We run railway traction substations that are inspected on foot, by day and night, and want a wheeled outdoor robot to take over the patrols.
It reads gauges with a zoom camera and finds hot spots with a thermal camera.

1. Volume is 60 robots a year. Build cost should be about €30,000 each, with no more than €15,000 of tooling in all.
2. It fits our aisles: at most 900 mm long, 700 mm wide and 1.45 m high in any camera position. It turns round inside a 1.5 m circle and weighs at most 90 kg.
3. It drives at 1.2 m/s on level concrete, climbs wet 8-degree ramps facing either way, and clears 70 mm under its body.
4. It runs 5 hours at an average of 150 W from a 48 V battery. It charges itself at our docks, whose two flat contacts sit side by side, 76 mm between centres, 262 mm above the floor.
5. Both cameras stand at least 1 m above the ground. They turn all round without unwinding, look from 20 degrees down to 80 degrees up, and keep their aim without power.
6. It carries our lidar (103 mm across, one 1/4-20 thread, two 4 mm pin holes 88.9 mm apart) and our survey antenna (150 mm across, 5/8-11 thread).
7. It may touch an obstacle standing ahead at 0.2 m/s at most, whatever the navigation computer does. It has an emergency stop, and a dead robot can be wheeled away by hand.
8. It works in rain and sun, to IP55.
9. It withstands 200 N pushing backwards at the top of the camera support with the robot held, 600 N against its front, and 100 N down on the antenna.
10. Battery and electronics can be reached without taking down the camera support.

# The design

## What the ramp and the aisle ask

I budget 70 kg. A tally of the pieces comes nearer 77 kg, so I size with 77 kg, or 755 N. Its centre is estimated at 362 mm up and 191 mm behind the front axle, on a 442 mm wheelbase.

- **Level:** the front tyres carry 755 × 251/442 = 429 N.
- **8 degrees, nose up:** they carry 755 × (251 cos 8° − 362 sin 8°)/442 = 339 N. The slope pulls 105 N, so they need a grip of 0.31, which wet concrete should give.
- **Uneven ground:** four wheels on a rigid frame would leave one driven tyre light.

## Turning without scrubbing

| Choice | Taken | Alternative, and why it loses |
|---|---|---|
| Running gear | Two driven front tyres, two omni wheels behind | Four fixed tyres scrub: 0.7 × 755 N × 0.221 m = 117 N m, or 442 N at the 264 mm half track. Two motors are rated for 262 N. Castors flip as the robot backs into the dock, and push the tail aside |
| Rear axle | Beam rocking 5 degrees each way | A rigid axle unloads a driven tyre |
| Front drive | Right-angle reducer | A straight one has 146 mm a side, and the motor alone takes 135 |
| Camera support | Fixed mast | A lifting mast adds a drive and seals, though a fixed one already fits under 1.45 m |
| Body | Folded and welded sheet | A mould for a 740 × 440 mm hood would use up the tooling money |
| Head drives | Worm | Spur gears need a brake to hold without power |

Each omni wheel has nine large and nine small rollers in one row, which nearly close the circle. Every roller runs on two sealed bearings, and its pin is held at both ends. Rubber buffers meet the rear beam before it reaches its 5 degrees.

## Torque at the wheels and in the head

**Wheels.** A 0.64 N m motor through 30:1 at 90 % gives 17 N m, and the pair push with 262 N against the ramp's 105 N. At 3,000 rpm a 260 mm tyre runs at 1.36 m/s. The reducer carries no wheel load: the shaft has two 6204 bearings of its own. A threefold shock of 640 N, 57 mm outside the outer bearing, bends the 20 mm shaft at 46 MPa. Parked, the brakes hold 2 × 0.8 × 30/0.13 = 369 N. Each has a latching hand release under the body.

**Pan and tilt.** Both use one drive: a small stepper, a 16:40 belt and a 50-tooth worm wheel. Running torque is 0.07 × 2.5 × 50 × 0.35 = 3 N m, against an estimated 0.7 N m for seals and wind. The worm's thrust is 3 N m/0.02 m = 150 N, taken by its fixed bearing. Its lead angle of 4.6 degrees locks it, and a ball plunger takes up the play. The cost is bench time, as each worm must be lapped into its wheel.

**Wiper.** A 0.2 N m servo drives a blade that needs about 0.03 N m.

## Slowing before the touch

A contact edge alone can't stop 1.36 m/s within its 20 mm of overtravel. A safety laser scanner under the nose therefore lifts the 0.15 m/s limit only while 1.2 m ahead is clear. Slowing takes 0.17 s × 1.36 + (1.36² − 0.15²)/3 = 0.84 m, which leaves 0.36 m for tolerances. After a touch the robot runs on 0.15 × 0.05 + 0.15²/3 = 15 mm. Scanner, edge and stop button act through a safety relay and the motor drivers; the computer only reads their state. Astern, each driver always holds its wheel to 0.15 m/s, so half a turn on the spot takes π × 0.264/0.15 = 5.5 s.

## A mast that the deck can slide up

A 100 × 100 × 4 tube carries the head. With 200 N at the cap, 671 mm above the foot plate, it sees 134 N m/45,000 mm³ = 3 MPa. The weak place is the bridge under it, whose flanges run out to the tub's walls. At 4 mm I estimate up to 85 MPa in its end welds, and welding softens 5052 to a yield of about 65 MPa. The bridge is therefore 6 mm thick: 85 × 4/6 = 57 MPa. Sheet of that thickness wants bends of 9 mm inside, so the flanges are 46 mm deep, which leaves 29 mm of them at the welds.

The arched deck has an opening round the mast. With its trim and four screws out, it slides up about 290 mm and stands on two props. Battery, electronics saddle and power tray then lift out beneath it.

## Pieces at sixty a year

| Family | Material | Process | What it asks of the shape |
|---|---|---|---|
| Tub, skirts, hood, deck, mast cover | 5052-H32 | Laser, fold or roll; some welded | One thickness, open bends, reliefs |
| Housings, head case, neck, brackets | 6061-T6 | Milling | Bearing seats bored in one setting |
| Wheel shafts, stub axles | Stainless 420 | Turning, grinding | Hardened seal lands |
| Omni hubs, roller cores | 6061-T6 | Turning | A bearing seat from each end |
| Roller treads | EPDM | Moulded onto the cores | Grooves that key the rubber |
| Worms; wheels | 42CrMo4; phosphor bronze | Turning; hobbing | Stock for lapping |
| Pods | 6063-T6 | Extrusion | Screw bosses and shield seat in the section |
| Ducts, lamp wells, charging block | PA12 | Nylon powder printing | No draft, inserts for threads |

The cost aim limits shaped tooling to small roller moulds, one extrusion section and a bending form. Motors, reducers, battery, scanner, sensors and bearings are bought.

## Leads through two turning joints

Power and Ethernet climb inside the mast. A slip ring with 12 ways of 2 A lets the head turn endlessly. Camera leads run through the hollow tilt shaft, with a loop of slack. Leads to the head and deck hang in loops, so each is plugged in before its piece is lowered. In the tub, many of the longer runs lie in clips along the walls.

## Order of building

Weld the tub, then bolt in the drives, rear axle, scanner and mast. Hang the skirts, bumper and hood, and lower the mast cover. Battery, saddle and tray go in through the hatch, then the deck comes down over the mast. The head is built apart and screwed on, and the wheels come last. The head's lid brings out the tilt drive, and a door in the mast uncovers the pan board.

## Check against the brief

| Target | Verdict |
|---|---|
| 60 a year, €30,000, €15,000 tooling | Not costed, and open until pieces and tools are quoted; sheet panels, printed parts and one shared head drive serve it |
| Length, width | Met: 804 mm, which leaves 96 mm for the tail's contact edge and the charging plates; 600 mm level, 607 mm with the beam at its stop, of 700 |
| Height | Met: 1,280 mm at the worst tilt, of 1,450 |
| Turning circle | Met as drawn: about 1.27 m, about the front axle's middle; at the full 900 mm the tail ends 694 mm behind it, and must be under 2 × √(750² − 694²) = 569 mm wide there |
| 90 kg | Met on the 77 kg tally; to be weighed |
| 1.2 m/s | Met in the open: 1.36 m/s; the scanner's field is 1 m wide, so the walls of a narrower aisle would hold the robot to 0.15 m/s; the buyer must tell us the aisles' width, and the field be fitted to it |
| Wet 8-degree ramp | To be tested; needs a grip of 0.31 nose first, 0.21 tail first |
| 70 mm clearance | Met: 86 mm |
| 5 hours | Met on paper: 780 Wh, with 6 W added for the scanner, of 960 when new and warm; cold and age may take 18 %, to be checked on the pack's data |
| Dock | Missed as drawn: the plates match at 76 mm apart and 262 mm up, but from 314 mm up the hood stands 3 mm farther aft than they do; the charging block must bring them out past it and past the tail's contact edge, and as it would then meet a leg first, it must give way and stop the robot as that edge does; its travel, springs and switch are to be worked out, then tried at a dock |
| Camera height | Met: lens at 1,140 mm or more when looking down, against 1,000 |
| View and aim | Met: endless pan, −30 to +90 degrees for the −20 to +80 asked, self-locking worms |
| Lidar and antenna | Met: both threads and the pin spacing are matched |
| Touch at 0.2 m/s | Set to 0.15, with a trip at 0.17; to be tested. Open for what overhangs, such as a cabinet door: the scanner sees only 115 mm above the floor, so a second safety-rated sensor must cover the height above |
| Emergency stop, wheeling away | Stop met: button on the deck; wheeling away not shown: two levers free the brakes, but the pushing effort is to be tested |
| IP55, sun | To be tested, as is the heat inside, which I estimate at 9 K over ambient in the sun |
| 200 N at the mast | To be tested at the bridge's end welds, which I estimate at 57 MPa against a yield of about 65 |
| 600 N at the front | Missed on paper: with the load at its far end the bumper carrier sees 600 × 153/567 = 162 MPa, and 5052-H32 may yield at 160; it must be 12 mm thick instead of 10, on blocks 2 mm shorter, for 162 × (10/12)² = 113 MPa, then be tested |
| 100 N on the antenna | To be tested, above all at the antenna's rim: with the load there, the 6 mm arm sees 100 × 174/165 = 105 MPa, and with the load in the middle 100 × 99/165 = 60 MPa; at 4 mm the rim would give 100 × 173/73 = 237 MPa, and the arm would stay bent |
| Access | Met: the mast stays up |

**Weak spots, the first two still open**

- Scanner and contact edge guard travel ahead only. Astern the robot is slow, but a touch doesn't stop it, and in a half turn on the spot its tail swings sideways at 0.15 × 598/264 = 0.34 m/s, or with one wheel at full speed ahead at up to (1.36 + 0.15) × 598/528 = 1.71 m/s. This one can't stay, as someone behind could be run down: a contact edge across the tail and round its corners must stop it, then free only travel ahead, and a safe limit on the turning rate must keep the swing within that edge's overtravel. Its place between hood, switches and charging plates is to be worked out, and so is its wiring, as the safety relay's five inputs and four safe outputs are all taken.
- The scanner's outdoor rating must be confirmed with its supplier.
- Only the front tyres grip, so I expect about 10 degrees to be the wet limit nose first.
- The mast hides part of the lidar's view astern.
- Left free, the robot slides at about 111 N of push aft at the mast's top: 300/(1 + 0.7 × 1,079/442).

The model below doesn't have four changes yet: the tail's contact edge, the second sensor for what overhangs ahead, the charging block that reaches past the tail's edge, and the thicker bumper carrier. With the open points above, they hold up its release, the edge and the sensor first, because people could be hurt.

design.py (build123d, millimetres) builds the pieces and their assembly, and ends with product, the parts list, where each made piece names the folder of its shop programs. Its other words: bodies: what moves as one, the first standing still; joins: how the copies of a body hold; joints: a tree, each at 0 in the pose drawn; stops: copies that meet at the end of a range; couples: gears, screws, belts and cables; rolls: how it runs on the floor; cables: drawn only; order: each copy with the way it comes from, and how far; show: about six seconds of the product at work; along: threaded on before the wire is fixed; bends: pressed aside as the other moves; yearly: how many are made in a year; spec: the ratings, loads, sizes and flows of such a product; drives: what moves each axis; tools: tool points with their payload. Part 1 of 6:

FILE: design.py
"""Substation inspection robot: two driven tyres, two omni wheels, a mast and a pan-tilt head with two cameras.

The bumper points to -x and the robot's left is -y.
"""

import math
from functools import cache

from build123d import *


# ---------------------------------------------------------------- standard sizes
PITCH = {2.5: 0.45, 3: 0.5, 4: 0.7, 5: 0.8, 6: 1, 8: 1.25}
CLEAR = {2.5: 2.9, 3: 3.4, 4: 4.5, 5: 5.5, 6: 6.6, 8: 9}
CAP_HEAD = {3: 5.5, 4: 7, 5: 8.5, 6: 10, 8: 13}
BUTTON_HEAD = {2.5: 4.7, 3: 5.7, 4: 7.6, 5: 9.5, 6: 10.5, 8: 14}
CLINCH = {4: (5.4, 7.9, 2), 5: (6.4, 8.7, 2), 6: (8.7, 11, 4)}  # hole, body, height
BEARINGS = {"6204": (20, 47, 14), "6004": (20, 42, 12), "6804": (20, 32, 7), "6807": (35, 47, 7), "698": (8, 19, 6), "696": (6, 15, 5), "686": (6, 13, 5)}
GROOVES = {6: (5.7, 0.7), 16: (15.2, 1), 20: (19, 1.2), 35: (33, 1.5)}  # DIN 471: groove, ring thickness
LUGS = {6: (2.7, 1.3, 1.2), 16: (3.7, 2.2, 1.7), 20: (4, 2.6, 2), 35: (5.6, 3.9, 2.5)}  # DIN 471: lug's height, ring's width, plier hole
LEAD_IN = 0.5
EDGE_BREAK = 0.3  # on the panels' cut edges that a hand meets
SEAT, SMALL_SEAT = 0.01, 0.006  # a bearing seat's k5 oversize, from 10 mm and under it
BORE_PRESS, SMALL_PRESS, SEAT_PLAY = 0.02, 0.01, 0.015  # where the outer ring turns: its bore's N7 or, under 30 mm, M7 undersize; the standing seat's g6
GRIND, DOWEL_PRESS = 0.06, 0.02  # left a side for grinding; a dowel's hole under its size
CORD, CORD_GROOVE, CORD_CORNER, CORD_SEAT = 1.5, (2.2, 1.2), 2.1, 0.62  # O-rings, squeezed 20 %: groove, or chamfer and the cord's depth in it
TAPE, TAPE_GAP = 2, 1.4  # foam tape, squeezed 30 %

# ---------------------------------------------------------------- running gear
WHEEL_R, WHEEL_Y = 130, 264
FRONT_X, REAR_X = -234, 208
ROCK = 5  # rear beam, each way
GEAR_RATIO = 30
TYRE_W, TYRE_BLOCKS = 72, 36
RIM_R, RIM_LIP, RIM_W, RIM_WALL = 100, 107, 66, 5
SPOKES, SPOKE_W, SPOKE_SWEEP, SPOKE_FROM, SPOKE_TO = 10, 7, 24, 42, 92
HUB_Y, HUB_L, HUB_D, HUB_FLANGE, HUB_PCD, HUB_FACE = 246, 33, 40, 76, 58, 270
HOUSING_Y, HOUSING_L, HOUSING_W, HOUSING_BORE = 154, 70, 72, 60  # bearing housing
HOUSING_BOLTS, BOLT_X = (166, 195), 27
ADAPTER_D, ADAPTER_T, ADAPTER_SPIGOT = 80, 8, 6
FLANGE, FLANGE_PILOT, FLANGE_PCD = 60, 50, 70  # 60 mm servo flange
THRUST = (30, 9, 6)
SHAFT_Y, SHAFT_NOSE, SHAFT_SEAL = 118, 14, 25
SEAL_LEAD = (3, 1.25)  # the taper that opens a lip seal: length and rise, to DIN 3760
KEYS = ((5, 20, 133), (6, 25, 262))  # DIN 6885 A: width, length, place along the axle
MOTOR_Y, MOTOR_X, MOTOR_L = 60, 62, 135
RELEASE_Z, RELEASE_D, RELEASE_L, RELEASE_WING = -99, 8, 50, (36, 6, 16)  # the brake's hand release
RELEASE_SWITCH, SWITCH_LEAD = (10, 20, 9), (3, 0, -7)  # the switch that watches it; its lead: diameter and offsets
BEAM, BEAM_Y, PIVOT_D, BUSH_D, BUSH_L = 40, 222, 16, 18, 12
BLOCK_T, BLOCK_W, BLOCK_BOLT = 12, 64, 22
BUFFER_D, BUFFER_H, BUFFER_STUD, BUFFER_Y = 20, 20, 18, 185  # they bear from 3.5 degrees
STUB_IN, STUB_COLLAR, STUB_SEATS, STUB_PRESS, STUB_PIN = 40, 26, (238, 272), 20.05, 5
OMNI_HUB_Y, OMNI_HUB_L, OMNI_HUB_D, OMNI_WAIST, OMNI_FLANGE, OMNI_PCD, OMNI_CAP_R = 228, 61, 56, 36, 108, 92, 63
GASKET, GASKET_GAP = 1, 0.8  # flat rubber, squeezed 20 %
ROLLERS, ROLLER_PHASE = 9, 15
LARGE_R, LARGE_L, LARGE_CORE, LARGE_CUP, LARGE_WEB = 32, 40, 26.5, 24.5, 16
SMALL_R, SMALL_L, SMALL_CORE = 21, 32, 15
CORE_BORE, CORE_KEY, ROLLER_PLAY = 16, (3, 1, 4), 0.5  # the grooves that key a tread: width, depth, place
PIN_COLLAR, PIN_END, PIN_PLAY, PIN_FLATS, SMALL_PIN, PIN_SCREW = 10, (6, 7), 0.04, 5, 45, 19.5
ARM_THICK, ARM_FOOT, ARM_STEM, ARM_SEAT, ARM_FLOOR, ARM_PLAY = 16, 58, 3.4, 76, 87, 0.1

# ---------------------------------------------------------------- body
HOOD_Y, HOOD_PLAY, SKIRT_PLAY = 220, 1, 0.5  # the hood's inside; a side's room between hood and tub, and between tub and skirts
FLOOR_Z, TUB_T, TUB_R, TUB_Y, TUB_TOP = 182, 4, 5, HOOD_Y - HOOD_PLAY, 400
SKIRT_Y = TUB_Y - TUB_T - SKIRT_PLAY
HOOD_WASHER, RIM_SEAL = (20, 0.8), (5, 4)  # with two coats the washer fills the hood's play; the seal's width and height
TUB_SIDE_X, TUB_END_X, TUB_END_Y, TUB_END_TOP = (-332, 300), (-370, 340), (150, 140), (290, 228)
FLOOR_TOP, APRON_Y = FLOOR_Z + TUB_T, (166, 149)
BAR_W, BAR_T, BAR_L = 70, 8, 416
BRIDGE_X, BRIDGE_DEEP, BRIDGE_T, BRIDGE_R = (-24, 112), 46, 6, 9
SKIN, SKIN_R = 2, 2
NOSE_SKIRT = ((-308, SKIRT_Y), (-337, SKIRT_Y), (-372, 166))
TAIL_SKIRT = ((276, SKIRT_Y), (305, SKIRT_Y), (342, 150))
NOSE_SKIRT_Z, TAIL_SKIRT_Z, RETURN_Z, SEAL_W, FILLER_T = (130, 420), (FLOOR_Z, TUB_TOP), 198, 10, 20
HOOD_EDGE = ((-340, 381), (-228, 316), (-146, 260, 40), (-116, 236, 10), (65, 221, 10), (101, 253, 80), (174, 276, 200), (298, 289, 5), (324, 314))
HOOD_NOSE, HOOD_TAIL, HOOD_R = (-376, 167, 406), (362, 157, 314), 8  # inner face x, corner y, lower edge z
VENTS, VENT_W = (((-329, 463), (-218, 473)), ((-321, 439), (-205, 449))), 11
DUCT, DUCT_WALL, DUCT_OUTLET = (-9, 198, 18, 30), 2, (97, 190, 22)  # start, end, half width, depth; outlet: place and size
BAFFLES, WEEP = ((9, 10), (17, 20)), 4  # depth and width of the gap between the first two, and of the third behind it; their drain
DRAIN_D, DRAINS = 10, ((-335, -70), (-180, -195), (-180, 195), (150, -195), (150, 195), (300, 0))
BAND_Z, BAND_H, BAND_T = 460, 13, 3
DECK_LINE = ((-378, 487), (-80, 513, 1500), (131, 482.5, 30), (157, 469.5, 30), (364, 416))
DECK_T, GASKET_T, GASKET_FOAM, DECK_X, DECK_Y, DECK_CLIP = 3, 4, 6, (-358, 346), 200, ((32, 45), (39, 58))
EAR_X, EAR_Y, EAR_W, EAR_OUT = (-282, 242), 206, 50, 14
RIB_X, RIB_Y, RIB_T, RIB_DEEP = (-322, 312), 135, 3, 24
PROP_X, PROP_DROP, PROP_L, PROP_W, PROP_HEEL, PROP_TONGUE, PROP_SWING = -60, 14, 380, 16, 25, (8, 10), (10, 77)  # degrees to the deck, stowed and standing
HATCH_X, HATCH_Y, HOOD_SEAM = (-335, 326), 184, 108  # the opening under the deck
PROBE_D, PROBE_HOLE, PROBE_Z, PROBE_PITCH, SIDE_PROBE = 20, 20.3, 352, 105, (-285, 324)
PANEL_W, PANEL_Z, PANEL_T, PANEL_OUT, PROBE_BAR = 316, (290, 386), 3, 13, (300, 40)
PANEL_CORNER = (149, 304)  # y and z of the screw in each lower corner
BUMPER_LINE, BUMPER_Z, BUMPER_H, CARRIER_T, EDGE_T = ((-353, 278), (-390, 200)), 265, 40, 10, 40
BUMPER_BOLTS = (95, 125)
BELLY_X, BELLY_Y, BELLY_Z, FOOT = (-280, 22), 140, 86, 25
SCANNER_X, SCANNER_W, SCANNER_H, SCANNER_ROOM = -326, 80, 95, 5  # the safety scanner hangs head down under the floor, behind the nose skirt
SCANNER_CASE, SCANNER_OPTICS = 52, (72, 60)  # its case's height; its optics' diameters at the case and at the tip
SCANNER_BOLTS, SCANNER_THREAD, SCANNER_SEAL = (20, 32), 10, 44  # its four M4 holes, their depth, and the bore of the O-ring in its base
SCANNER_PILOT, SCANNER_PEG, SCANNER_PLAY = 20, (4, 17), 0.4  # the collar round its socket; the peg that aims it: diameter and place; their room in the floor
SCANNER_SOCKET = (12, 16)  # M12, to IEC 61076-2-101: diameter and height
PAD_X, PAD_Y, PAD, PAD_SINK = -54, 195, (36, 34, 20), 5
CHARGE_Z, CHARGE_Y, CHARGE_PLATE, CHARGE_OUT = 262, 38, (56, 32, 5), 14
CHARGE_SLEEVE, CHARGE_STACK = (10, 20), (1.2, 1, 1.2)  # under the nut: washer, lug and spring washer
FILTER_T, FAN_SIZE, FAN_BORE = 5, 60, 57
FAN_FILTER = (-140, 70, 316)  # the room that the fan blows into: y of its sides, z of its floor
SWITCH_AT, FAN_AT, SPEAKER_AT, TAIL_PROBE = (-110, 262), (0, 358), (95, 355), (110, 298)  # y and z on the tail
MOTOR_WAY, MOTOR_LEADS = (-2, 60), ((6, -4), (7, 4))  # encoder and power: diameter and offset
LOOM_Z, LOOM_PITCH, CLIP, CLIP_X = 259, 6.5, (20, 40, 10), (-165, -40, 50)

# ---------------------------------------------------------------- electrics
BATTERY, BATTERY_X, CUSHION = (160, 300, 166), -112, 3
HANDLE_Y, HANDLE_ROOM, HANDLE_BAR = 85, (60, 110, 36), (16, 10)
SADDLE_Z = FLOOR_TOP + BATTERY[2] + CUSHION + SKIN
TRAY_X, TRAY_Y, TRAY_T, PILLAR = (136, 298), 150, 3, 35
TRAY_Z = FLOOR_TOP + PILLAR + TRAY_T
UNITS = {  # length, width, height; x and y of the middle
    "Computer": ((130, 120, 52), (BATTERY_X, -82)),
    "Network switch": ((90, 54, 28), (BATTERY_X, 14)),
    "Radio": ((90, 44, 26), (BATTERY_X, 70)),
    "Satellite receiver": ((90, 40, 22), (BATTERY_X, 120)),
    "Converter": ((110, 56, 28), (217, -18)),
    "Safety relay": ((100, 45, 80), (217, 34)),
    "Edge relay": ((100, 23, 80), (217, 70)),
    "Contactor": ((52, 46, 58), (182, 108)),
    "Fuse block": ((44, 46, 30), (258, 108)),
    "Servo driver": ((70, 100, 40), (72, 60)),
}
SADDLE_UNITS, TRAY_UNITS = list(UNITS)[:4], list(UNITS)[4:9]
SOCKET_OUT, UNIT_INSET, IMU = 6, 12, (40, 40, 24)
POWER_BOARD, POWER_AT, AXIS_BOARD, BOARD_T, BOARD_INSET, BOARD_WAY = (110, 84), (217, -95), (72, 64), 1.6, 4.5, 12
POWER_PLUGS = {"In": (44, 18), "Network": (-40, -34), "Lamp": (-20, -34), "Fan": (0, -34), "Probes": (20, -34), "Receiver": (38, -34)}
AXIS_PLUGS = {"In": (18, -27), "Out": (0, 27), "Motor": (-18, 27), "Encoder": (18, 27), "Cameras": (0, -27), "Lamps": (-18, -27)}
PLUG_IN = 4

# ---------------------------------------------------------------- on the deck
LIDAR_X, LIDAR_D, LIDAR_Z, LIDAR_BANDS, LIDAR_DOWELS = -266, 103, 562, (19, 89, 108), 88.9
DIAMOND_HEAD = (3.9, 5, 1, 3)  # the head of the lidar's second pin: diameter, length, width of each land, and across the relief
PEDESTAL_D, PEDESTAL_Z, PEDESTAL_INSET, PEDESTAL_ROOM, PEDESTAL_PCD = 106, 516, 6, 56, 76
TONGUE_L, TONGUE_W, TONGUE_Z, TONGUE_WAY, WAY_D, WAY_LEADS, WAY_PLUG = 80, 36, 538, 63, 14, 3, 6
POST, ARM_Z, ARM_W, ARM_T, ARM_R, ARM_DOWN = (16, 25), 694, 32, 6, 9, 62
DISH_D, DISH_Z = 150, 742
BUTTON_X, STOP_AT, ROD_AT, ROD_Z, ROD_D, ROD_THREAD = -119, (254, -49), (262, -165), (456, 531, 750), 20, 16
ROD_WAY = (26, 23)  # a slot down the slope, which leaves 23 clear along the rod for the 21 mm nut of an N plug

# ---------------------------------------------------------------- mast
MAST_X, MAST_Y, MAST_NOSE, MAST_BACK, MAST_BOW, MAST_R = 42, 88, -62, 122, 200, (24, 18)
MAST_FOOT_Z, MAST_TOP, GLOW_H, CAP_H, CAP_OUT = 470, 1041, 20, 18, 6
MAST_GAP, TRIM_W, TRIM_DEEP = 4, 7, 8  # with the trim drawn out, the deck slides up the mast, past the cover's screws
CAP_TOP = MAST_TOP + GLOW_H + CAP_H
SPINE, SPINE_WALL, PLATE_T, SPINE_FOOT, SPINE_BOLTS = 100, 4, 8, (112, 164), (36, 68)
SPINE_WAY, SPINE_WAY_Z, PAN_BOARD_Z = 24, 930, 850
LOW_WAY = 2 * PAN_BOARD_Z - SPINE_WAY_Z
DOOR, DOOR_LAP, DOOR_GAP, DOOR_BOLTS = (92, 124, 8), 10, 2, (34, 50)  # in the mast's back, over the pan board
CAP_SCREWS = ((-22, 60), (100, 66))
WELLS = {"Upper": ((68, 50, 4), 1003, (967,)), "Lower": ((38, 124, 12), 642, (538, 743))}  # window, its height, screw heights
WELL_SCREW_X, WELL_BASE, WELL_RIB, WELL_FLOAT = 31, 3, (3, 20), 3  # a well slides in that far to let the cover pass
WELL_SLOT = 7  # the length of the slots in a well's second row of fixings, which take up its shrinkage
WELL_DEEP, WELL_GUIDE = MAST_Y - SKIN - SPINE / 2 - WELL_FLOAT, (5, WELL_BASE + WELL_FLOAT, 4, 8)  # its shoulder screws: shoulder, its length, thread, its length

# ---------------------------------------------------------------- head
PAN, TILT_Z, TILT_RANGE, WIPE = 10, 1185, (-30, 90), 90
NECK, NECK_R, NECK_H, NECK_FLANGE, NECK_SCREWS = 90, 20, 42, (94, 118, 4), (36, 54)
DRIVE_WAY, NECK_SEAL = (82, 94), (88, 99, 10)
CASE, CASE_IN, CASE_R, CASE_Z, CASE_FLOOR, LID_T = (98, 104), (87, 80), (6, 11), (-57, 41), 8, 6
LID_SCREWS, LID_SEAL = (34, 48), (92.4, 85, 13.5)
POD, POD_L, POD_R, POD_WALL, POD_Y, POD_PORTS = (80, 92), 132, 10, 3, 98, (33, 39)
POD_RIB = (9, 6)
BEZEL_T, BACK_T, SHIELD_L, SHIELD_T, SHIELD_DOWN, SHIELD_SCREW, SHIELD_OUT, SHIELD_SEAT = 7, 4, 162, 1.5, 34, 40, 6, (16, 2)
LENS_Z, WINDOW_D, THERMAL_D, LAMP_AT, MIC_AT, WIPER_AT, WIPER_L = -8, 46, 26, (-14, 31), (-31, -27), (27, -29), 57
BLADE_BACK, BLADE_LIP = (4, 0.8), (0.6, 30)  # width and thickness; thickness and lean
WIPER_SEAL, WIPER_NOSE = (3, 9, 3), (8, 0.75, 3.8)  # its lip seal lies flush in the bezel, ahead of the motor's nose: thread, pitch, length
WIPER_GRIP = 0.1  # the seal's lips are that much under its size
SLED, CAMERA, CAMERA_SCREW = (60, 40, 7), (60, 46), 20
# inside the head
MODULE, TEETH, WORM_D, WORM_L, WHEEL_FACE = 0.8, 50, 10, 18, 8
WORM_ANGLE = math.degrees(math.asin(MODULE / WORM_D))
WHEEL_PITCH_D = MODULE * TEETH / math.cos(math.radians(WORM_ANGLE))
WORM_LEAD, CENTRES = math.pi * WHEEL_PITCH_D / TEETH, 25.1
THROAT_W, THROAT_SINK, FLANK_PLAY = 2.5, 0.15, 0.02  # the throat that the worm laps into its wheel: its width and depth; the play that the plunger takes up
THROAT_STOCK = THROAT_SINK * math.tan(math.radians(20))
GEAR_SEAT, GEAR_HUB, GEAR_HUB_L, FLAT, TILT_GEAR_Y = 22, 32, 10, 0.8, -18
CHEEK, CHEEK_T, BRACKET_Y, BRACKET_Z, BRACKET_BOLT = 14, 7, (-17, 12, 47), (-12.5, -9, 8, 16), 6
WORM_FLOAT, WORM_WAY, WAVE = (-0.3, 0.2), 13.6, (10, 12.6, 0.25, 0.8)  # the far bearing's travel toward and from the wheel; its wave washer: bore, outside, sheet, height
FITTED = (4, 35, 3, 7)  # the pan bracket's fitted screws: shoulder, its length, thread, its length
STEPPER, STEPPER_L, STEPPER_HOLES, STEPPER_AT = 28, 51, 23, (31, 2)  # NEMA 11
PULLEY_SIZES, BELT_X, STEPPER_PILOT, KEEPER_T, KEEPER_SCREW = ((40, 6, 18, 7, 28), (16, 5, 13, 6, 13)), 34.5, 23, 1.5, 12  # GT2: teeth, bore, hub, its length, flange
PULLEY_X = [BELT_X - 4.5 - size[3] for size in PULLEY_SIZES]
KEEPER_BORE = 13  # the worm's circlip sweeps 11.1
SPINDLE_FLANGE, SPINDLE_PCD, SPINDLE_SEAL, SPINDLE_BORE, SPINDLE_END = 64, 50, 40, 12, -73
RETAINER_D, RETAINER_T, RETAINER_PCD, PAN_SEAT = 66, 3, 57, 36
RETAINER_BORE, RETAINER_SEAT = 45, RETAINER_D + 0.1  # the circlip's lugs sweep 44.2; the neck centres the retainer
ENCODER_D, READER, READER_GAP, SLIP_L = 32, (16, 8, 24.5), 0.2, 32  # the reader works from 0.1 to 0.35 off its ring
READER_R = ENCODER_D / 2 + READER_GAP + READER[2]
STIRRUP_Z, STIRRUP_T, STIRRUP_SCREW, STIRRUP_SLOT = -80, 3, (32, 26), 1.5  # its slots let it shift that far each way
TILT_END, TILT_BORE, SEAL_CAP_D, SEAL_CAP_T, SEAL_CAP_PCD, TILT_RING_Y = 73, 12, 52, 4, 42, 34
POD_HUB, POD_HUB_PCD, POD_HUB_CORD, STOP_R, STOP_D, OVERRUN = (26, 46, 30), 37, 5, 22, 4, 3
LEAD_NOTCH = (8, 7)  # lets the camera's leads out of the tilt shaft and the pod's hub: width, length
HUB_LIP, CROSS_SEAT = 16, 8  # the bore of the lip that stops a pod's hub on the shaft's end; its cross screw's spot face

BASE = (Align.CENTER, Align.CENTER, Align.MIN)
HANG = (Align.CENTER, Align.CENTER, Align.MAX)
UP, DOWN, AHEAD, ASTERN, LEFT, RIGHT = (0, 0, 1), (0, 0, -1), (-1, 0, 0), (1, 0, 0), (0, -1, 0), (0, 1, 0)
BOTH = (-1, 1)


# ---------------------------------------------------------------- sketches and holes
def polar(r, degrees):
    return r * math.cos(math.radians(degrees)), r * math.sin(math.radians(degrees))


def blend(before, corner, after):
    """Start, middle and end of the arc that rounds a corner (x, y, radius)."""
    p = Vector(*corner[:2])
    u, v = ((Vector(*q[:2]) - p).normalized() for q in (before, after))
    half = math.radians(u.get_angle(v)) / 2
    reach = corner[2] / math.tan(half)
    return p + u * reach, p + (u + v).normalized() * corner[2] * (1 / math.sin(half) - 1), p + v * reach


def outline(*corners):
    """A face through corners (x, y), or (x, y, radius) where they are round."""
    if sum(a[0] * b[1] - a[1] * b[0] for a, b in zip(corners, corners[1:] + corners[:1])) < 0:
        corners = corners[::-1]
    runs = [blend(corners[k - 1], c, corners[(k + 1) % len(corners)]) if len(c) > 2 else (Vector(*c),) for k, c in enumerate(corners)]
    edges = []
    for run, following in zip(runs, runs[1:] + runs[:1]):
        if len(run) > 1:
            edges.append(Edge.make_three_point_arc(*run))
        if (run[-1] - following[0]).length > 1e-6:
            edges.append(Edge.make_line(run[-1], following[0]))
    return Face(Wire(edges))


def turn_at(line, k):
    """1 where the line turns left, -1 where it turns right."""
    a, b, c = line[k - 1:k + 2]
    return math.copysign(1, (b[0] - a[0]) * (c[1] - b[1]) - (b[1] - a[1]) * (c[0] - b[0]))


def beside(line, by):
    """The parallel to an open line, on its left."""
    ways = [(Vector(*b[:2]) - Vector(*a[:2])).normalized() for a, b in zip(line, line[1:])]
    lefts = [Vector(-w.Y, w.X) for w in ways]
    out = []
    for k, corner in enumerate(line):
        a, b = lefts[max(k - 1, 0)], lefts[min(k, len(lefts) - 1)]
        p = Vector(*corner[:2]) + (a + b) * (by / (1 + a.dot(b)))
        out.append((p.X, p.Y, corner[2] - by * turn_at(line, k)) if len(corner) > 2 else (p.X, p.Y))
    return out


def strip(line, thick):
    """The section of a sheet that lies on the left of the line."""
    return outline(*line, *beside(line, thick)[::-1])


def folded(line, thick, radius):
    """The same with one inside radius at every corner."""
    bends = [(*line[k], radius + abs(thick) * (turn_at(line, k) * thick > 0)) for k in range(1, len(line) - 1)]
    return strip([line[0], *bends, line[-1]], thick)


def mirrored(half):
    """A line on the +y side, and its mirror on the -y side after it."""
    return [*half, *[(x, -y, *r) for x, y, *r in half[::-1]]]


def short_of(end, start, by):
    """The point that far before the end of a straight line."""
    p = Vector(*end[:2]) + (Vector(*start[:2]) - Vector(*end[:2])).normalized() * by
    return p.X, p.Y


def lathe(*corners):
    """A half section (radius, z) to revolve about z."""
    return Plane.XZ * outline(*corners)


def sleeve(bore, outside, start, end, edge=LEAD_IN):
    """The half section of a tube with broken outer edges."""
    a, b = bore / 2, outside / 2
    return lathe((a, start), (b - edge, start), (b, start + edge), (b, end - edge), (b - edge, end), (a, end))


def at(origin, z=UP, x=None):
    """A place whose z points the given way."""
    return Plane(origin, x or (RIGHT if abs(z[0]) > 0.9 else ASTERN), z).location


def down(places, by):
    return [p * Pos(0, 0, -by) for p in places]


def behind(places, by):
    """The same places that much deeper, facing back."""
    return [p * Pos(0, 0, -by) * Rot(180, 0, 0) for p in places]


def ring(pcd, count, z=0, start=0):
    return [Pos(*polar(pcd / 2, start + 360 * k / count), z) for k in range(count)]


def corners(x, y, z=0):
    return [Pos(a * x, b * y, z) for a in BOTH for b in BOTH]


def within(frames, places):
    return [f * p for f in frames for p in places]


def drill(places, d, depth):
    with Locations(*places):
        Cylinder(d / 2, depth, align=HANG, mode=Mode.SUBTRACT)


def tap(places, d, depth):
    """A blind tapped hole, drilled two pitches deeper than its thread."""
    drill(places, d, depth)
    drill(places, round(d - PITCH[d], 1), depth + 2 * PITCH[d])


def countersink(places, d, depth):
    """A hole for an ISO 10642 screw."""
    drill(places, CLEAR[d], depth)
    with Locations(*places):
        Cone(CLEAR[d] / 2, 1.12 * d, 1.12 * d - CLEAR[d] / 2, align=HANG, mode=Mode.SUBTRACT)


def break_edges(sheet, thick, where=lambda spot: True):
    """Chamfers the square edges along a sheet's cut faces; where: chooses them by their middles."""
    faces = [(face, set(face.edges())) for face in sheet.faces()]

    def square(edge):
        a, b = (face.normal_at(edge @ 0.5) for face, rim in faces if edge in rim)
        return abs(a.dot(b)) < 0.5

    chamfer([e for e in sheet.edges() if abs(e.length - thick) > 0.05 and where(e @ 0.5) and square(e)], EDGE_BREAK)


def arch(depth, start, end):
    """The deck's line, that far under its top, between two values of x."""
    line = beside(DECK_LINE, -depth)
    cut = lambda a, b, x: (x, a[1] + (b[1] - a[1]) * (x - a[0]) / (b[0] - a[0]))
    return [cut(line[0], line[1], start), *line[1:-1], cut(line[-1], line[-2], end)]


def on_deck(x, y=0, depth=0):
    """A place on the deck's front slope, crown or rear slope, square to it."""
    line = beside(DECK_LINE, -depth)
    start, _, end = blend(*line[:3])
    a, b = line[:2] if x < start.X else line[1:3] if x < line[2][0] else line[-2:]
    slope = math.atan2(b[1] - a[1], b[0] - a[0])
    z = a[1] + (x - a[0]) * math.tan(slope)
    if start.X <= x < end.X:
        first, r = math.atan2(line[1][1] - line[0][1], line[1][0] - line[0][0]), line[1][2]
        slope = math.asin(math.sin(first) - (x - start.X) / r)
        z = start.Y + r * (math.cos(slope) - math.cos(first))
    return Location((x, y, z), (0, -math.degrees(slope), 0))


def mast_section(out=0):
    """The mast's outline: a bowed front with round corners, flat sides and a flat back."""
    (front, back), land = MAST_R, 4
    swing = math.asin((MAST_Y - front - land) / (MAST_BOW - front))
    nose = MAST_NOSE + MAST_BOW * (1 - 1 / math.cos(swing))
    half = [(MAST_BACK, 0), (MAST_BACK, MAST_Y, back), (nose + MAST_Y * math.tan(swing), MAST_Y, front)]
    line = beside([*half, (nose, 0, MAST_BOW), *[(x, -y, *r) for x, y, *r in half[::-1]]], -out)
    return outline(*line[1:-1])


# ---------------------------------------------------------------- places
AXLES = [at((FRONT_X, 0, WHEEL_R), (0, s, 0), (-s, 0, 0)) for s in BOTH]  # left, right: z runs outward, y up
REAR_AXLES = [at((REAR_X, 0, WHEEL_R), (0, s, 0), (-s, 0, 0)) for s in BOTH]
GEARBOXES = [at((FRONT_X, s * (HOUSING_Y - ADAPTER_T), WHEEL_R), (0, s, 0)) for s in BOTH]
MOTOR_SEAT = at((MOTOR_X, 0, MOTOR_Y - HOUSING_Y + ADAPTER_T), AHEAD)
MOTORS = within(GEARBOXES, [MOTOR_SEAT])
RELEASE = at((0, -FLANGE / 2 - 8, RELEASE_Z), LEFT)  # points out of the belly cover's open side
RELEASE_WATCH = RELEASE * Pos(0, -RELEASE_D - 1 - RELEASE_SWITCH[1] / 2, RELEASE_SWITCH[2] / 2 - 11)
PIVOT = at((REAR_X, 0, WHEEL_R), ASTERN)
OMNIS = within(REAR_AXLES, [Pos(0, 0, WHEEL_Y) * Rot(0, 0, ROLLER_PHASE + 180 / ROLLERS)])  # x runs through a small roller
roller_places = lambda r, start: [Rot(0, 0, start + 360 * k / ROLLERS) * at((WHEEL_R - r, 0, 0), RIGHT) for k in range(ROLLERS)]
FORK_ARMS = [Rot(0, 0, 360 * (k + flip) / ROLLERS) * Rot(180 * flip, 0, 0) for k in range(ROLLERS) for flip in (0, 1)]  # two to a large roller
LARGE_ROLLERS, SMALL_ROLLERS = roller_places(LARGE_R, 180 / ROLLERS), roller_places(SMALL_R, 0)
INNER_BEARING_Y = HOUSING_Y + ADAPTER_SPIGOT
OUTER_BEARING_Y = HOUSING_Y + HOUSING_BORE - BEARINGS["6204"][2]
STUB_HOLE = at((BEAM / 2, 0, BEAM_Y - STUB_IN / 2), ASTERN)
BEAM_PINS = [at((BEAM / 2, s * STUB_HOLE.position.Z, 0), ASTERN) for s in BOTH]
STUB_END = STUB_SEATS[1] + BEARINGS["6004"][2]

on_sides = lambda spots, y=TUB_Y: [at((x, s * y, z), (0, s, 0)) for s in BOTH for x, z in spots]
on_tail = lambda spots: [at((TAIL_SKIRT[2][0], y, z), ASTERN) for y, z in spots]
BAR_BOLTS = [Pos(a * BOLT_X, s * y, BAR_T) for s in BOTH for a in BOTH for y in HOUSING_BOLTS]
BAR_PIVOT_BOLTS = corners(BOLT_X, BLOCK_BOLT, BAR_T)
BARS = [Pos(x, 0, FLOOR_TOP) for x in (FRONT_X, REAR_X)]
HOUSING_SCREWS, PIVOT_SCREWS = within(BARS[:1], BAR_BOLTS), within(BARS[1:], BAR_PIVOT_BOLTS)
BUFFERS = [at((REAR_X, s * BUFFER_Y, FLOOR_Z), DOWN) for s in BOTH]
IMU_SCREWS = [Pos(0, s * (IMU[1] / 2 + 6), 3) for s in BOTH]
SADDLE_SCREWS = within([Pos(BATTERY_X, 0, FLOOR_TOP + SKIN)], corners(50, BATTERY[1] / 2 + 18))
TRAY_SCREWS = [Pos(x, s * (TRAY_Y - 8), TRAY_Z) for x in (TRAY_X[0] + 10, TRAY_X[1] - 10) for s in BOTH]
TRAY_FEET = down(TRAY_SCREWS, TRAY_Z - FLOOR_TOP - SKIN)
BELLY_SCREWS = [at((x, s * 125, FLOOR_Z - SKIN), DOWN) for x in (BELLY_X[0] - 15, BELLY_X[1] + 15) for s in BOTH]
PADS = [Pos(PAD_X, s * PAD_Y, FLOOR_Z) for s in BOTH]
PAD_SCREWS = [at((a * 10, 0, -PAD[2]), DOWN) for a in BOTH]
HOOD_SPOTS = ((-155, 382), (17, 308), (194, 325))
HOOD_SCREWS, HOOD_SEATS = on_sides(HOOD_SPOTS, HOOD_Y + SKIN), on_sides(HOOD_SPOTS)
NOSE_SCREWS, TAIL_SCREWS = on_sides(((-320, 355), (-320, 290))), on_sides(((288, 245), (288, 212)))
TAIL_FOOT_SCREWS = on_tail([(s * 100, 214) for s in BOTH])
BUMPER_HOLES = [at((BUMPER_LINE[1][0] - CARRIER_T, s * y, BUMPER_Z), AHEAD) for s in BOTH for y in BUMPER_BOLTS]
BUMPER_GAP = NOSE_SKIRT[2][0] - BUMPER_LINE[1][0]
BUMPER_SEATS = behind(BUMPER_HOLES, CARRIER_T + BUMPER_GAP + SKIN + TUB_T)
BUMPER_WAY = [at((BUMPER_LINE[1][0] - CARRIER_T, 0, BUMPER_Z), AHEAD)]
SCANNER = Pos(SCANNER_X, 0, FLOOR_Z)
SCANNER_SCREWS = within([SCANNER], corners(*SCANNER_BOLTS, TUB_T))
NOSE_PROBES = [at((NOSE_SKIRT[2][0] - PANEL_OUT + 1, k * PROBE_PITCH, PROBE_Z), AHEAD) for k in (-1, 0, 1)]
SIDE_PROBES, TAIL_PROBES = on_sides([SIDE_PROBE]), on_tail([(s * TAIL_PROBE[0], TAIL_PROBE[1]) for s in BOTH])
PANEL_SCREWS = [at((TUB_END_X[0], s * y, PROBE_Z), ASTERN) for s in BOTH for y in (PROBE_PITCH / 2, PROBE_PITCH + 28)]
CORNER_SCREWS = [at((NOSE_SKIRT[2][0] - PANEL_T, s * PANEL_CORNER[0], PANEL_CORNER[1]), AHEAD) for s in BOTH]
CHARGER, SWITCH, FAN, SPEAKER = on_tail([(0, CHARGE_Z), SWITCH_AT, FAN_AT, SPEAKER_AT])
CHARGE_STUDS = [Pos(s * CHARGE_Y, 0, CHARGE_OUT + CHARGE_PLATE[2]) for s in BOTH]
CHARGE_SCREWS = behind([Pos(s * (CHARGE_Y + 24), 0, 0) for s in BOTH], SKIN)
CHARGE_POSTS = behind(within([CHARGER], CHARGE_STUDS), CHARGE_PLATE[2] + CHARGE_SLEEVE[1])
TAIL_FACET = Vector(*TAIL_SKIRT[2]) - Vector(*TAIL_SKIRT[1])
RESET = at(Vector(*TAIL_SKIRT[1], SWITCH_AT[1]) + TAIL_FACET / 2, Vector(UP).cross(TAIL_FACET), UP)
FLOOR_DRAINS = [at((*spot, FLOOR_Z), DOWN) for spot in DRAINS]
VENT_WAY = Vector(VENTS[1][1][0] - VENTS[1][0][0], 0, VENTS[1][1][1] - VENTS[1][0][1])
DUCTS = [at(((VENTS[0][0][0] + VENTS[1][0][0]) / 2, s * HOOD_Y, (VENTS[0][0][1] + VENTS[1][0][1]) / 2), (0, -s, 0), VENT_WAY) for s in BOTH]
FAN_SCREWS = corners(25, 25)
MOTOR_WAYS = [Pos(MOTOR_WAY[0], s * MOTOR_WAY[1], FLOOR_TOP) for s in BOTH]
BOTH_CORNERS = [Pos(0, 0, FLOOR_TOP), Pos(0, 0, FLOOR_TOP + FILLER_T) * Rot(180, 0, 0)]
CLIPS = behind(on_sides([(x, LOOM_Z) for x in CLIP_X]), TUB_T)
UNIT_AT = {name: [Pos(*UNITS[name][1], z)] for names, z in ((SADDLE_UNITS, SADDLE_Z), (TRAY_UNITS, TRAY_Z)) for name in names}
UNIT_AT["Servo driver"] = [Pos(UNITS["Servo driver"][1][0], s * UNITS["Servo driver"][1][1], FLOOR_TOP) for s in BOTH]


def unit_feet(name):
    """The two tapped holes under a bought unit, on its longer axis."""
    length, width, _ = UNITS[name][0]
    return [at((s * (length / 2 - UNIT_INSET), 0, 0) if length > width else (0, s * (width / 2 - UNIT_INSET), 0), DOWN) for s in BOTH]


unit_screws = lambda names, thick: [p for name in names for p in down(within(UNIT_AT[name], unit_feet(name)), -thick)]
board_holes = lambda size, z=0: corners(size[0] / 2 - BOARD_INSET, size[1] / 2 - BOARD_INSET, z)
POWER_SEAT = Pos(*POWER_AT, TRAY_Z - TRAY_T + 10)

DECK_SCREWS = [on_deck(x, s * EAR_Y) for x in EAR_X for s in BOTH]
RIM_DEPTH = DECK_T + GASKET_T
LIDAR, LIDAR_FOOT = Pos(LIDAR_X, 0, LIDAR_Z), on_deck(LIDAR_X)
LIDAR_PINS = within([LIDAR], ring(LIDAR_DOWELS, 2, -7, 90))
PEDESTAL_SCREWS = behind(within([on_deck(LIDAR_X)], ring(PEDESTAL_PCD, 3, start=60)), DECK_T)
WAY_PLUGS = [Pos(LIDAR_X + TONGUE_WAY, 0, TONGUE_Z), on_deck(LIDAR_X + TONGUE_WAY)]
POST_X = LIDAR_X + TONGUE_L + POST[0]
POST_SCREWS = within([at((POST_X, 0, (PEDESTAL_Z + TONGUE_Z) / 2), ASTERN)], corners(7, 5.5))
ARM_SCREWS = [at((POST_X + ARM_T, 0, ARM_Z - z), ASTERN) for z in (28, 50)]
DISH = Pos(LIDAR_X, 0, ARM_Z)
BUTTON, STOP, ROD_FOOT, ROD = on_deck(BUTTON_X), on_deck(*STOP_AT), on_deck(*ROD_AT), Pos(*ROD_AT, ROD_Z[0])
BOSS_SCREWS = behind([ROD_FOOT * Pos(0, s * (ROD_WAY[1] / 2 + 5), 0) for s in BOTH], DECK_T)
PANEL_HOLES = [SWITCH, RESET, BUTTON, STOP]  # each switch stands on a gasket
SWITCH_SEAT, RESET_SEAT, BUTTON_SEAT, STOP_SEAT = down(PANEL_HOLES, -GASKET_GAP)
PROP_PIVOT, PROP_Y = on_deck(PROP_X, 0, DECK_T + PROP_DROP), RIB_Y + RIB_T + 1
PROP_AXES = [PROP_PIVOT * at((0, s * RIB_Y, 0), (0, s, 0)) for s in BOTH]
PROP_SLOT_X = (PROP_PIVOT * Rot(0, PROP_SWING[1], 0) * Pos(PROP_L, 0, 0)).position.X

SPINE_Z = (TUB_TOP + PLATE_T, MAST_TOP - PLATE_T)
SPINE_SCREWS = within([Pos(MAST_X, 0, SPINE_Z[0])], corners(*SPINE_BOLTS))
CAP_BOLTS = [Pos(x, s * y, CAP_TOP - 3) for x, y in CAP_SCREWS for s in BOTH]
WELL_AT = {name: [at((MAST_X, s * (SPINE / 2 + WELL_FLOAT), w[1]), (0, s, 0), (-s, 0, 0)) for s in BOTH] for name, w in WELLS.items()}
well_bosses = lambda name: [Pos(a * WELL_SCREW_X, z - WELLS[name][1], WELL_DEEP) for z in WELLS[name][2] for a in BOTH]
well_fixings = lambda name: [Pos(a * 12, z - WELLS[name][1], WELL_BASE) for z in WELLS[name][2] for a in BOTH]
LAMP_WAY, LAMP_BUSH = Pos(0, -12, 0), 12
WELL_INSERTS = [p for name in WELLS for p in within(WELL_AT[name], well_bosses(name))]
WELL_SCREWS = [p for name in WELLS for p in within(WELL_AT[name], well_fixings(name))]
WELL_THREADS, WELL_LEAD_WAYS = down(WELL_SCREWS, WELL_GUIDE[1]), down([p * LAMP_WAY for name in WELLS for p in WELL_AT[name]], WELL_FLOAT)
SPINE_WAYS = [at((MAST_X + SPINE / 2, 0, z), ASTERN) for z in (SPINE_WAY_Z, LOW_WAY)]
DOOR_AT = at((MAST_BACK, 0, PAN_BOARD_Z), ASTERN)
DOOR_SCREWS, DOOR_PILLAR = corners(*DOOR_BOLTS, DOOR_GAP + SKIN), MAST_BACK + DOOR_GAP - MAST_X - SPINE / 2
DOOR_FEET = down(within([DOOR_AT], DOOR_SCREWS), SKIN + DOOR_PILLAR)
PAN_BOARD = at((MAST_X + SPINE / 2 + 6, 0, PAN_BOARD_Z), ASTERN)

NECK_AT = Pos(MAST_X, 0, CAP_TOP)
SPINDLE = NECK_AT * Rot(0, 0, 90)  # x looks at the worm
HEAD = Location((MAST_X, 0, TILT_Z), (0, 0, PAN))
TILT_AXIS = HEAD * at((0, 0, 0), LEFT, UP)  # x up, z toward the zoom pod
WORM_SETS = [NECK_AT * at((0, CENTRES, BRACKET_Y[0]), RIGHT), HEAD * Pos(0, TILT_GEAR_Y, CENTRES)]  # pan, tilt: x along the worm, z away from the wheel
GEARS = within(WORM_SETS, [at((0, 0, -CENTRES), LEFT, UP)])
WORM_AXIS = at((0, 0, 0), ASTERN)
STEPPER_SEAT = at((CHEEK, *STEPPER_AT), ASTERN)
PULLEYS = [at((PULLEY_X[0], 0, 0), ASTERN), at((PULLEY_X[1], *STEPPER_AT), ASTERN)]
STEPPER_SCREWS = within([STEPPER_SEAT], corners(STEPPER_HOLES / 2, STEPPER_HOLES / 2, CHEEK_T))
KEEPER_SCREWS = [at((CHEEK + CHEEK_T + KEEPER_T, s * KEEPER_SCREW, 0), ASTERN) for s in BOTH]
PLUNGER = Pos(-CHEEK - BEARINGS["686"][2] / 2, 0, BEARINGS["686"][1] / 2)
PAN_BRACKET_SCREWS = [at((s * BRACKET_BOLT, BRACKET_Y[1], (BRACKET_Z[2] + BRACKET_Z[3]) / 2), RIGHT) for s in BOTH]
TILT_BRACKET_SCREWS = [Pos(0, y, BRACKET_Z[3] + LID_T) for y in (-10, 6)]
GEAR_SCREW = at((GEAR_SEAT / 2 - FLAT + 5, 0, (WHEEL_FACE + GEAR_HUB_L) / 2), ASTERN)
RETAINER_SCREWS = behind(ring(RETAINER_PCD, 3, start=30), 0)
STIRRUP_SCREWS = behind([Pos(s * STIRRUP_SCREW[0], -STIRRUP_SCREW[1], 0) for s in BOTH], STIRRUP_T)
PAN_RING_Z = SPINDLE_END + 4
READERS = [NECK_AT * at((0, -READER_R, PAN_RING_Z), LEFT), HEAD * Pos(0, TILT_RING_Y, READER_R)]
READER_SCREWS = [Pos(s * 4.5, 0, 0) for s in BOTH]
SLIP_RING = NECK_AT * Pos(0, 0, STIRRUP_Z - STIRRUP_T)
SLIP_SCREWS = behind([Pos(s * 10, 0, 0) for s in BOTH], 2)
SLIP_THREADS = within([NECK_AT.inverse() * SLIP_RING], down(SLIP_SCREWS, 2))
PAN_READER_SCREWS = within([NECK_AT.inverse() * READERS[0]], down(READER_SCREWS, -STIRRUP_T))
SPINDLE_TOP = TILT_Z + CASE_Z[0] - CAP_TOP
SPINDLE_SCREWS = ring(SPINDLE_PCD, 4, CASE_Z[0] + CASE_FLOOR, 45)
TILT_BOARD = HEAD * Pos(0, 0, CASE_Z[0] + CASE_FLOOR + 6)
LID_Z = CENTRES + BRACKET_Z[3]
READER_SHIM = round(LID_Z - READER_R, 1)
CASE_SIDES = [at((0, s * CASE[1] / 2, 0), (0, s, 0), AHEAD) for s in BOTH]
SEAL_CAP_SCREWS = ring(SEAL_CAP_PCD, 3, SEAL_CAP_T)
STOP_ANGLES = [a + s * (OVERRUN + math.degrees(math.asin(STOP_D / STOP_R))) for a, s in zip(TILT_RANGE, BOTH)]
STOP_DOWELS = [Rot(0, a, 0) * at((0, -CASE[1] / 2, -STOP_R), LEFT) for a in STOP_ANGLES]
PODS = [HEAD * Pos(0, -POD_Y, 0), HEAD * Pos(0, POD_Y, 0) * Rot(0, 0, 180)]  # zoom, thermal: the inner wall lies at +y
POD_FRONTS = [HEAD * at((-POD_L / 2 - GASKET_GAP, s * POD_Y, 0), AHEAD, LEFT) for s in BOTH]
POD_BACKS = [HEAD * at((POD_L / 2 + GASKET_GAP, s * POD_Y, 0), ASTERN) for s in BOTH]

POD_HUBS = [HEAD * at((0, s * (POD_Y - POD[0] / 2), 0), (0, s, 0)) for s in BOTH]
POD_HUB_SCREWS = behind(ring(POD_HUB_PCD, 4, start=45), 0)
POD_SET_SCREW = at((BEARINGS["6804"][0] / 2 - FLAT + 5, 0, 12), ASTERN)
POD_CROSS_SCREW = at((0.8 - POD_HUB[2] / 2, 0, 10), AHEAD)  # it draws the shaft against the side of the bore that the set screw pushes it to
TILT_THREADS = [at((0, BEARINGS["6804"][0] / 2, s * (POD_Y - POD[0] / 2 + POD_CROSS_SCREW.position.Z)), RIGHT) for s in BOTH]
CAMERAS = [HEAD * Pos(0, s * POD_Y, LENS_Z) for s in BOTH]
CAMERA_SCREWS = [at((s * CAMERA_SCREW, 0, -POD[1] / 2), DOWN) for s in BOTH]
SHIELD_SCREWS = [Pos(s * SHIELD_SCREW, 0, POD[1] / 2 + SHIELD_SEAT[1] + SHIELD_T) for s in BOTH]
WIPER = POD_FRONTS[0] * Pos(*WIPER_AT, 0)
WIPER_SCREW = at((5, 0, BEZEL_T + 6), ASTERN)


# ---------------------------------------------------------------- chassis and covers
@cache
def make_chassis_tub(dressed=True):
    with BuildPart() as tub:
        section = [(-TUB_Y, TUB_TOP), (-TUB_Y, FLOOR_Z), (TUB_Y, FLOOR_Z), (TUB_Y, TUB_TOP)]
        extrude(Plane.YZ.offset(TUB_SIDE_X[0]) * folded(section, TUB_T, TUB_R), TUB_SIDE_X[1] - TUB_SIDE_X[0])
        for s, x, side, y, top, corner in zip(BOTH, TUB_END_X, TUB_SIDE_X, TUB_END_Y, TUB_END_TOP, APRON_Y):
            extrude(Plane.XZ * folded([(x, top), (x, FLOOR_Z), (side, FLOOR_Z)], -s * TUB_T, TUB_R), y, both=True)
            apron = mirrored([(side, TUB_Y - 13), (side + 4 * s, TUB_Y - 13), (x - 3 * s, corner), (x - 3 * s, y + TUB_T), (x - 12 * s, y + TUB_T)])
            extrude(Plane.XY.offset(FLOOR_Z) * outline(*apron), TUB_T)
        if dressed:
            break_edges(tub, TUB_T)
        drill(HOUSING_SCREWS + PIVOT_SCREWS + BUFFERS, CLEAR[6], BAR_T + TUB_T)
        drill(SADDLE_SCREWS + TRAY_FEET + BELLY_SCREWS, CLINCH[5][0], SKIN + TUB_T)
        drill(HOOD_SEATS + down(TAIL_FOOT_SCREWS, SKIN), CLINCH[4][0], TUB_T)
        drill(within(PADS, PAD_SCREWS), CLINCH[4][0], PAD[2] + TUB_T)
        drill(NOSE_SCREWS + TAIL_SCREWS + SCANNER_SCREWS + unit_screws(["Servo driver"], TUB_T), CLEAR[4], TUB_T)
        drill([SCANNER * Pos(0, 0, TUB_T)], SCANNER_PILOT + SCANNER_PLAY, TUB_T)
        drill([SCANNER * Pos(0, SCANNER_PEG[1], TUB_T)], SCANNER_PEG[0] + SCANNER_PLAY, TUB_T)
        drill(BUMPER_SEATS, CLEAR[6], TUB_T)
        drill(BUMPER_WAY, 10, 40)
        drill(SIDE_PROBES, PROBE_HOLE, TUB_T)
        drill(MOTOR_WAYS, 25, TUB_T)
        drill(FLOOR_DRAINS, DRAIN_D, TUB_T)
    return tub.part


@cache
def make_mast_bridge():  # its flanges run out to the tub's walls below the bend reliefs; their ends and both tabs are fillet-welded there
    low, inside, relief = TUB_TOP - BRIDGE_DEEP, TUB_Y - TUB_T, BRIDGE_T + BRIDGE_R + 2
    front, back = BRIDGE_X
    with BuildPart() as bridge:
        extrude(Plane.XZ * folded([(back, low), (back, TUB_TOP), (front, TUB_TOP), (front, low)], BRIDGE_T, BRIDGE_R), inside - relief, both=True)
        with Locations((front + BRIDGE_T / 2, 0, low), (back - BRIDGE_T / 2, 0, low)):
            Box(BRIDGE_T, 2 * inside, BRIDGE_DEEP - relief, align=BASE)
        section = [(inside, low), (inside, TUB_TOP), (-inside, TUB_TOP), (-inside, low)]
        extrude(Plane.YZ.offset(front + relief) * folded(section, BRIDGE_T, BRIDGE_R), back - front - 2 * relief)
        drill(SPINE_SCREWS, CLEAR[8], PLATE_T + BRIDGE_T)
        drill([Pos(MAST_X, 0, TUB_TOP)], 50, BRIDGE_T)
        with Locations(*[(PROP_SLOT_X, s * PROP_Y, TUB_TOP) for s in BOTH]):
            Box(PROP_TONGUE[1] + 2, RIB_T + 1.5, BRIDGE_T, align=HANG, mode=Mode.SUBTRACT)  # the deck's props stand in these
    return bridge.part


@cache
def make_cross_bar():  # stiffens the floor over each axle
    with BuildPart() as bar:
        Box(BAR_W, BAR_L, BAR_T, align=BASE)
        drill(BAR_BOLTS + BAR_PIVOT_BOLTS, CLEAR[6], BAR_T)
        drill([Pos(0, s * BUFFER_Y, BAR_T) for s in BOTH], 6, BAR_T)
        drill(down(IMU_SCREWS, 3 - BAR_T), 4, BAR_T)
    return bar.part


def hat(start, end, foot_z, top_z):
    """The line of a hat section with both feet turned out."""
    return [(start - FOOT, foot_z), (start, foot_z), (start, top_z), (end, top_z), (end, foot_z), (end + FOOT, foot_z)]


@cache
def make_battery_saddle():
    x, y, under = BATTERY[0] / 2 + 0.5, BATTERY[1] / 2 + 0.5, SADDLE_Z - SKIN
    with BuildPart() as saddle:
        extrude(Plane.YZ.offset(BATTERY_X) * folded(hat(-y, y, FLOOR_TOP, under), SKIN, SKIN_R), x - 4, both=True)
        lips = [(BATTERY_X - x, under - 22), (BATTERY_X - x, under), (BATTERY_X + x, under), (BATTERY_X + x, under - 22)]
        extrude(Plane.XZ * folded(lips, SKIN, SKIN_R), y - 4, both=True)
        drill(SADDLE_SCREWS, CLEAR[5], SKIN)
        drill(unit_screws(SADDLE_UNITS, SKIN), CLEAR[4], SKIN)
    return saddle.part


@cache
def make_battery_cushion():  # 4 mm foam, squeezed to 3
    with BuildPart() as cushion:
        Box(40, BATTERY[1] - 20, CUSHION + 1, align=HANG)
    return cushion.part


@cache
def make_power_tray():
    with BuildPart() as tray:
        with BuildSketch(Plane.XY.offset(TRAY_Z)):
            with Locations((sum(TRAY_X) / 2, 0)):
                RectangleRounded(TRAY_X[1] - TRAY_X[0], 2 * TRAY_Y, 6)
        extrude(amount=-TRAY_T)
        drill(TRAY_SCREWS, CLEAR[5], TRAY_T)
        drill(unit_screws(TRAY_UNITS, TRAY_T), CLEAR[4], TRAY_T)
        drill(within([POWER_SEAT], board_holes(POWER_BOARD)), 4.2, 10)
    return tray.part


@cache
def make_belly_cover(dressed=True):  # guards both motors
    with BuildPart() as cover:
        extrude(Plane.XZ * folded(hat(*BELLY_X, FLOOR_Z, BELLY_Z + SKIN), -SKIN, SKIN_R), BELLY_Y, both=True)
        with Locations((BELLY_X[0], 0, FLOOR_Z)):  # the front foot passes the scanner on both sides
            Box(2 * FOOT, SCANNER_W + 2 * SCANNER_ROOM, 2 * (SKIN + SKIN_R), align=HANG, mode=Mode.SUBTRACT)
        if dressed:
            break_edges(cover, SKIN)
        drill(BELLY_SCREWS, CLEAR[5], SKIN)
    return cover.part


@cache
def make_lift_pad():
    with BuildPart() as pad:
        Box(*PAD, align=HANG)
        drill(PAD_SCREWS, CLEAR[4], PAD[2])
        drill(PAD_SCREWS, 8.5, PAD_SINK)
    return pad.part


def skirt(half, heights, hand):
    """An end panel with clipped corners, whose returns lie inside the tub."""
    extrude(Plane.XY.offset(RETURN_Z) * folded(mirrored(half), hand * SKIN, 4), heights[1] - RETURN_Z)
    extrude(Plane.XY.offset(heights[0]) * folded(mirrored([short_of(half[1], half[2], 7), half[2]]), hand * SKIN, 4), RETURN_Z - heights[0])


@cache
def make_nose_skirt(dressed=True):
    with BuildPart() as nose:
        skirt(NOSE_SKIRT, NOSE_SKIRT_Z, 1)
        if dressed:
            break_edges(nose, SKIN)
        drill(NOSE_SCREWS, CLINCH[4][0], TUB_T + SKIRT_PLAY + SKIN)
        drill(BUMPER_HOLES, CLEAR[6], 40)
        drill(BUMPER_WAY, 10, 40)
        drill(NOSE_PROBES, PROBE_HOLE + 0.7, 20)
        drill(PANEL_SCREWS, CLEAR[4], SKIN)
        drill(CORNER_SCREWS, CLINCH[4][0], PANEL_T + SKIN)
    return nose.part


@cache
def make_tail_skirt(dressed=True):
    with BuildPart() as tail:
        skirt(TAIL_SKIRT, TAIL_SKIRT_Z, -1)
        if dressed:
            break_edges(tail, SKIN)
        drill(TAIL_SCREWS, CLINCH[4][0], TUB_T + SKIRT_PLAY + SKIN)
        drill(TAIL_FOOT_SCREWS + within([CHARGER], CHARGE_SCREWS) + within([FAN], FAN_SCREWS), CLEAR[4], SKIN)
        drill(within([CHARGER], CHARGE_STUDS), 16.5, 25)
        drill(TAIL_PROBES, PROBE_HOLE, SKIN)
        drill([SWITCH, RESET], 22.3, SKIN)
        drill([FAN], FAN_BORE, SKIN)
        drill(within([SPEAKER], ring(24, 6) + [Pos()]), 7.5, SKIN)
    return tail.part


def corner_filler(k):
    """A foam block that closes the gap between the tub's floor and a skirt's clipped corner."""
    s, wall = BOTH[k], TUB_END_Y[k]
    _, side, end, _ = beside([*(NOSE_SKIRT, TAIL_SKIRT)[k], (TUB_END_X[k] + s * SKIN, 0)], -s * SKIN / 2)
    heel = TUB_SIDE_X[k] - 10 * s
    with BuildPart() as filler:
        extrude(outline((heel, side[1]), (*side, 5), (*end, 5), (end[0], wall), (end[0] - 16 * s, wall), (end[0] - 16 * s, end[1]), (heel, side[1] - 22)), FILLER_T)
    return filler.part


@cache
def make_nose_filler():
    return corner_filler(0)
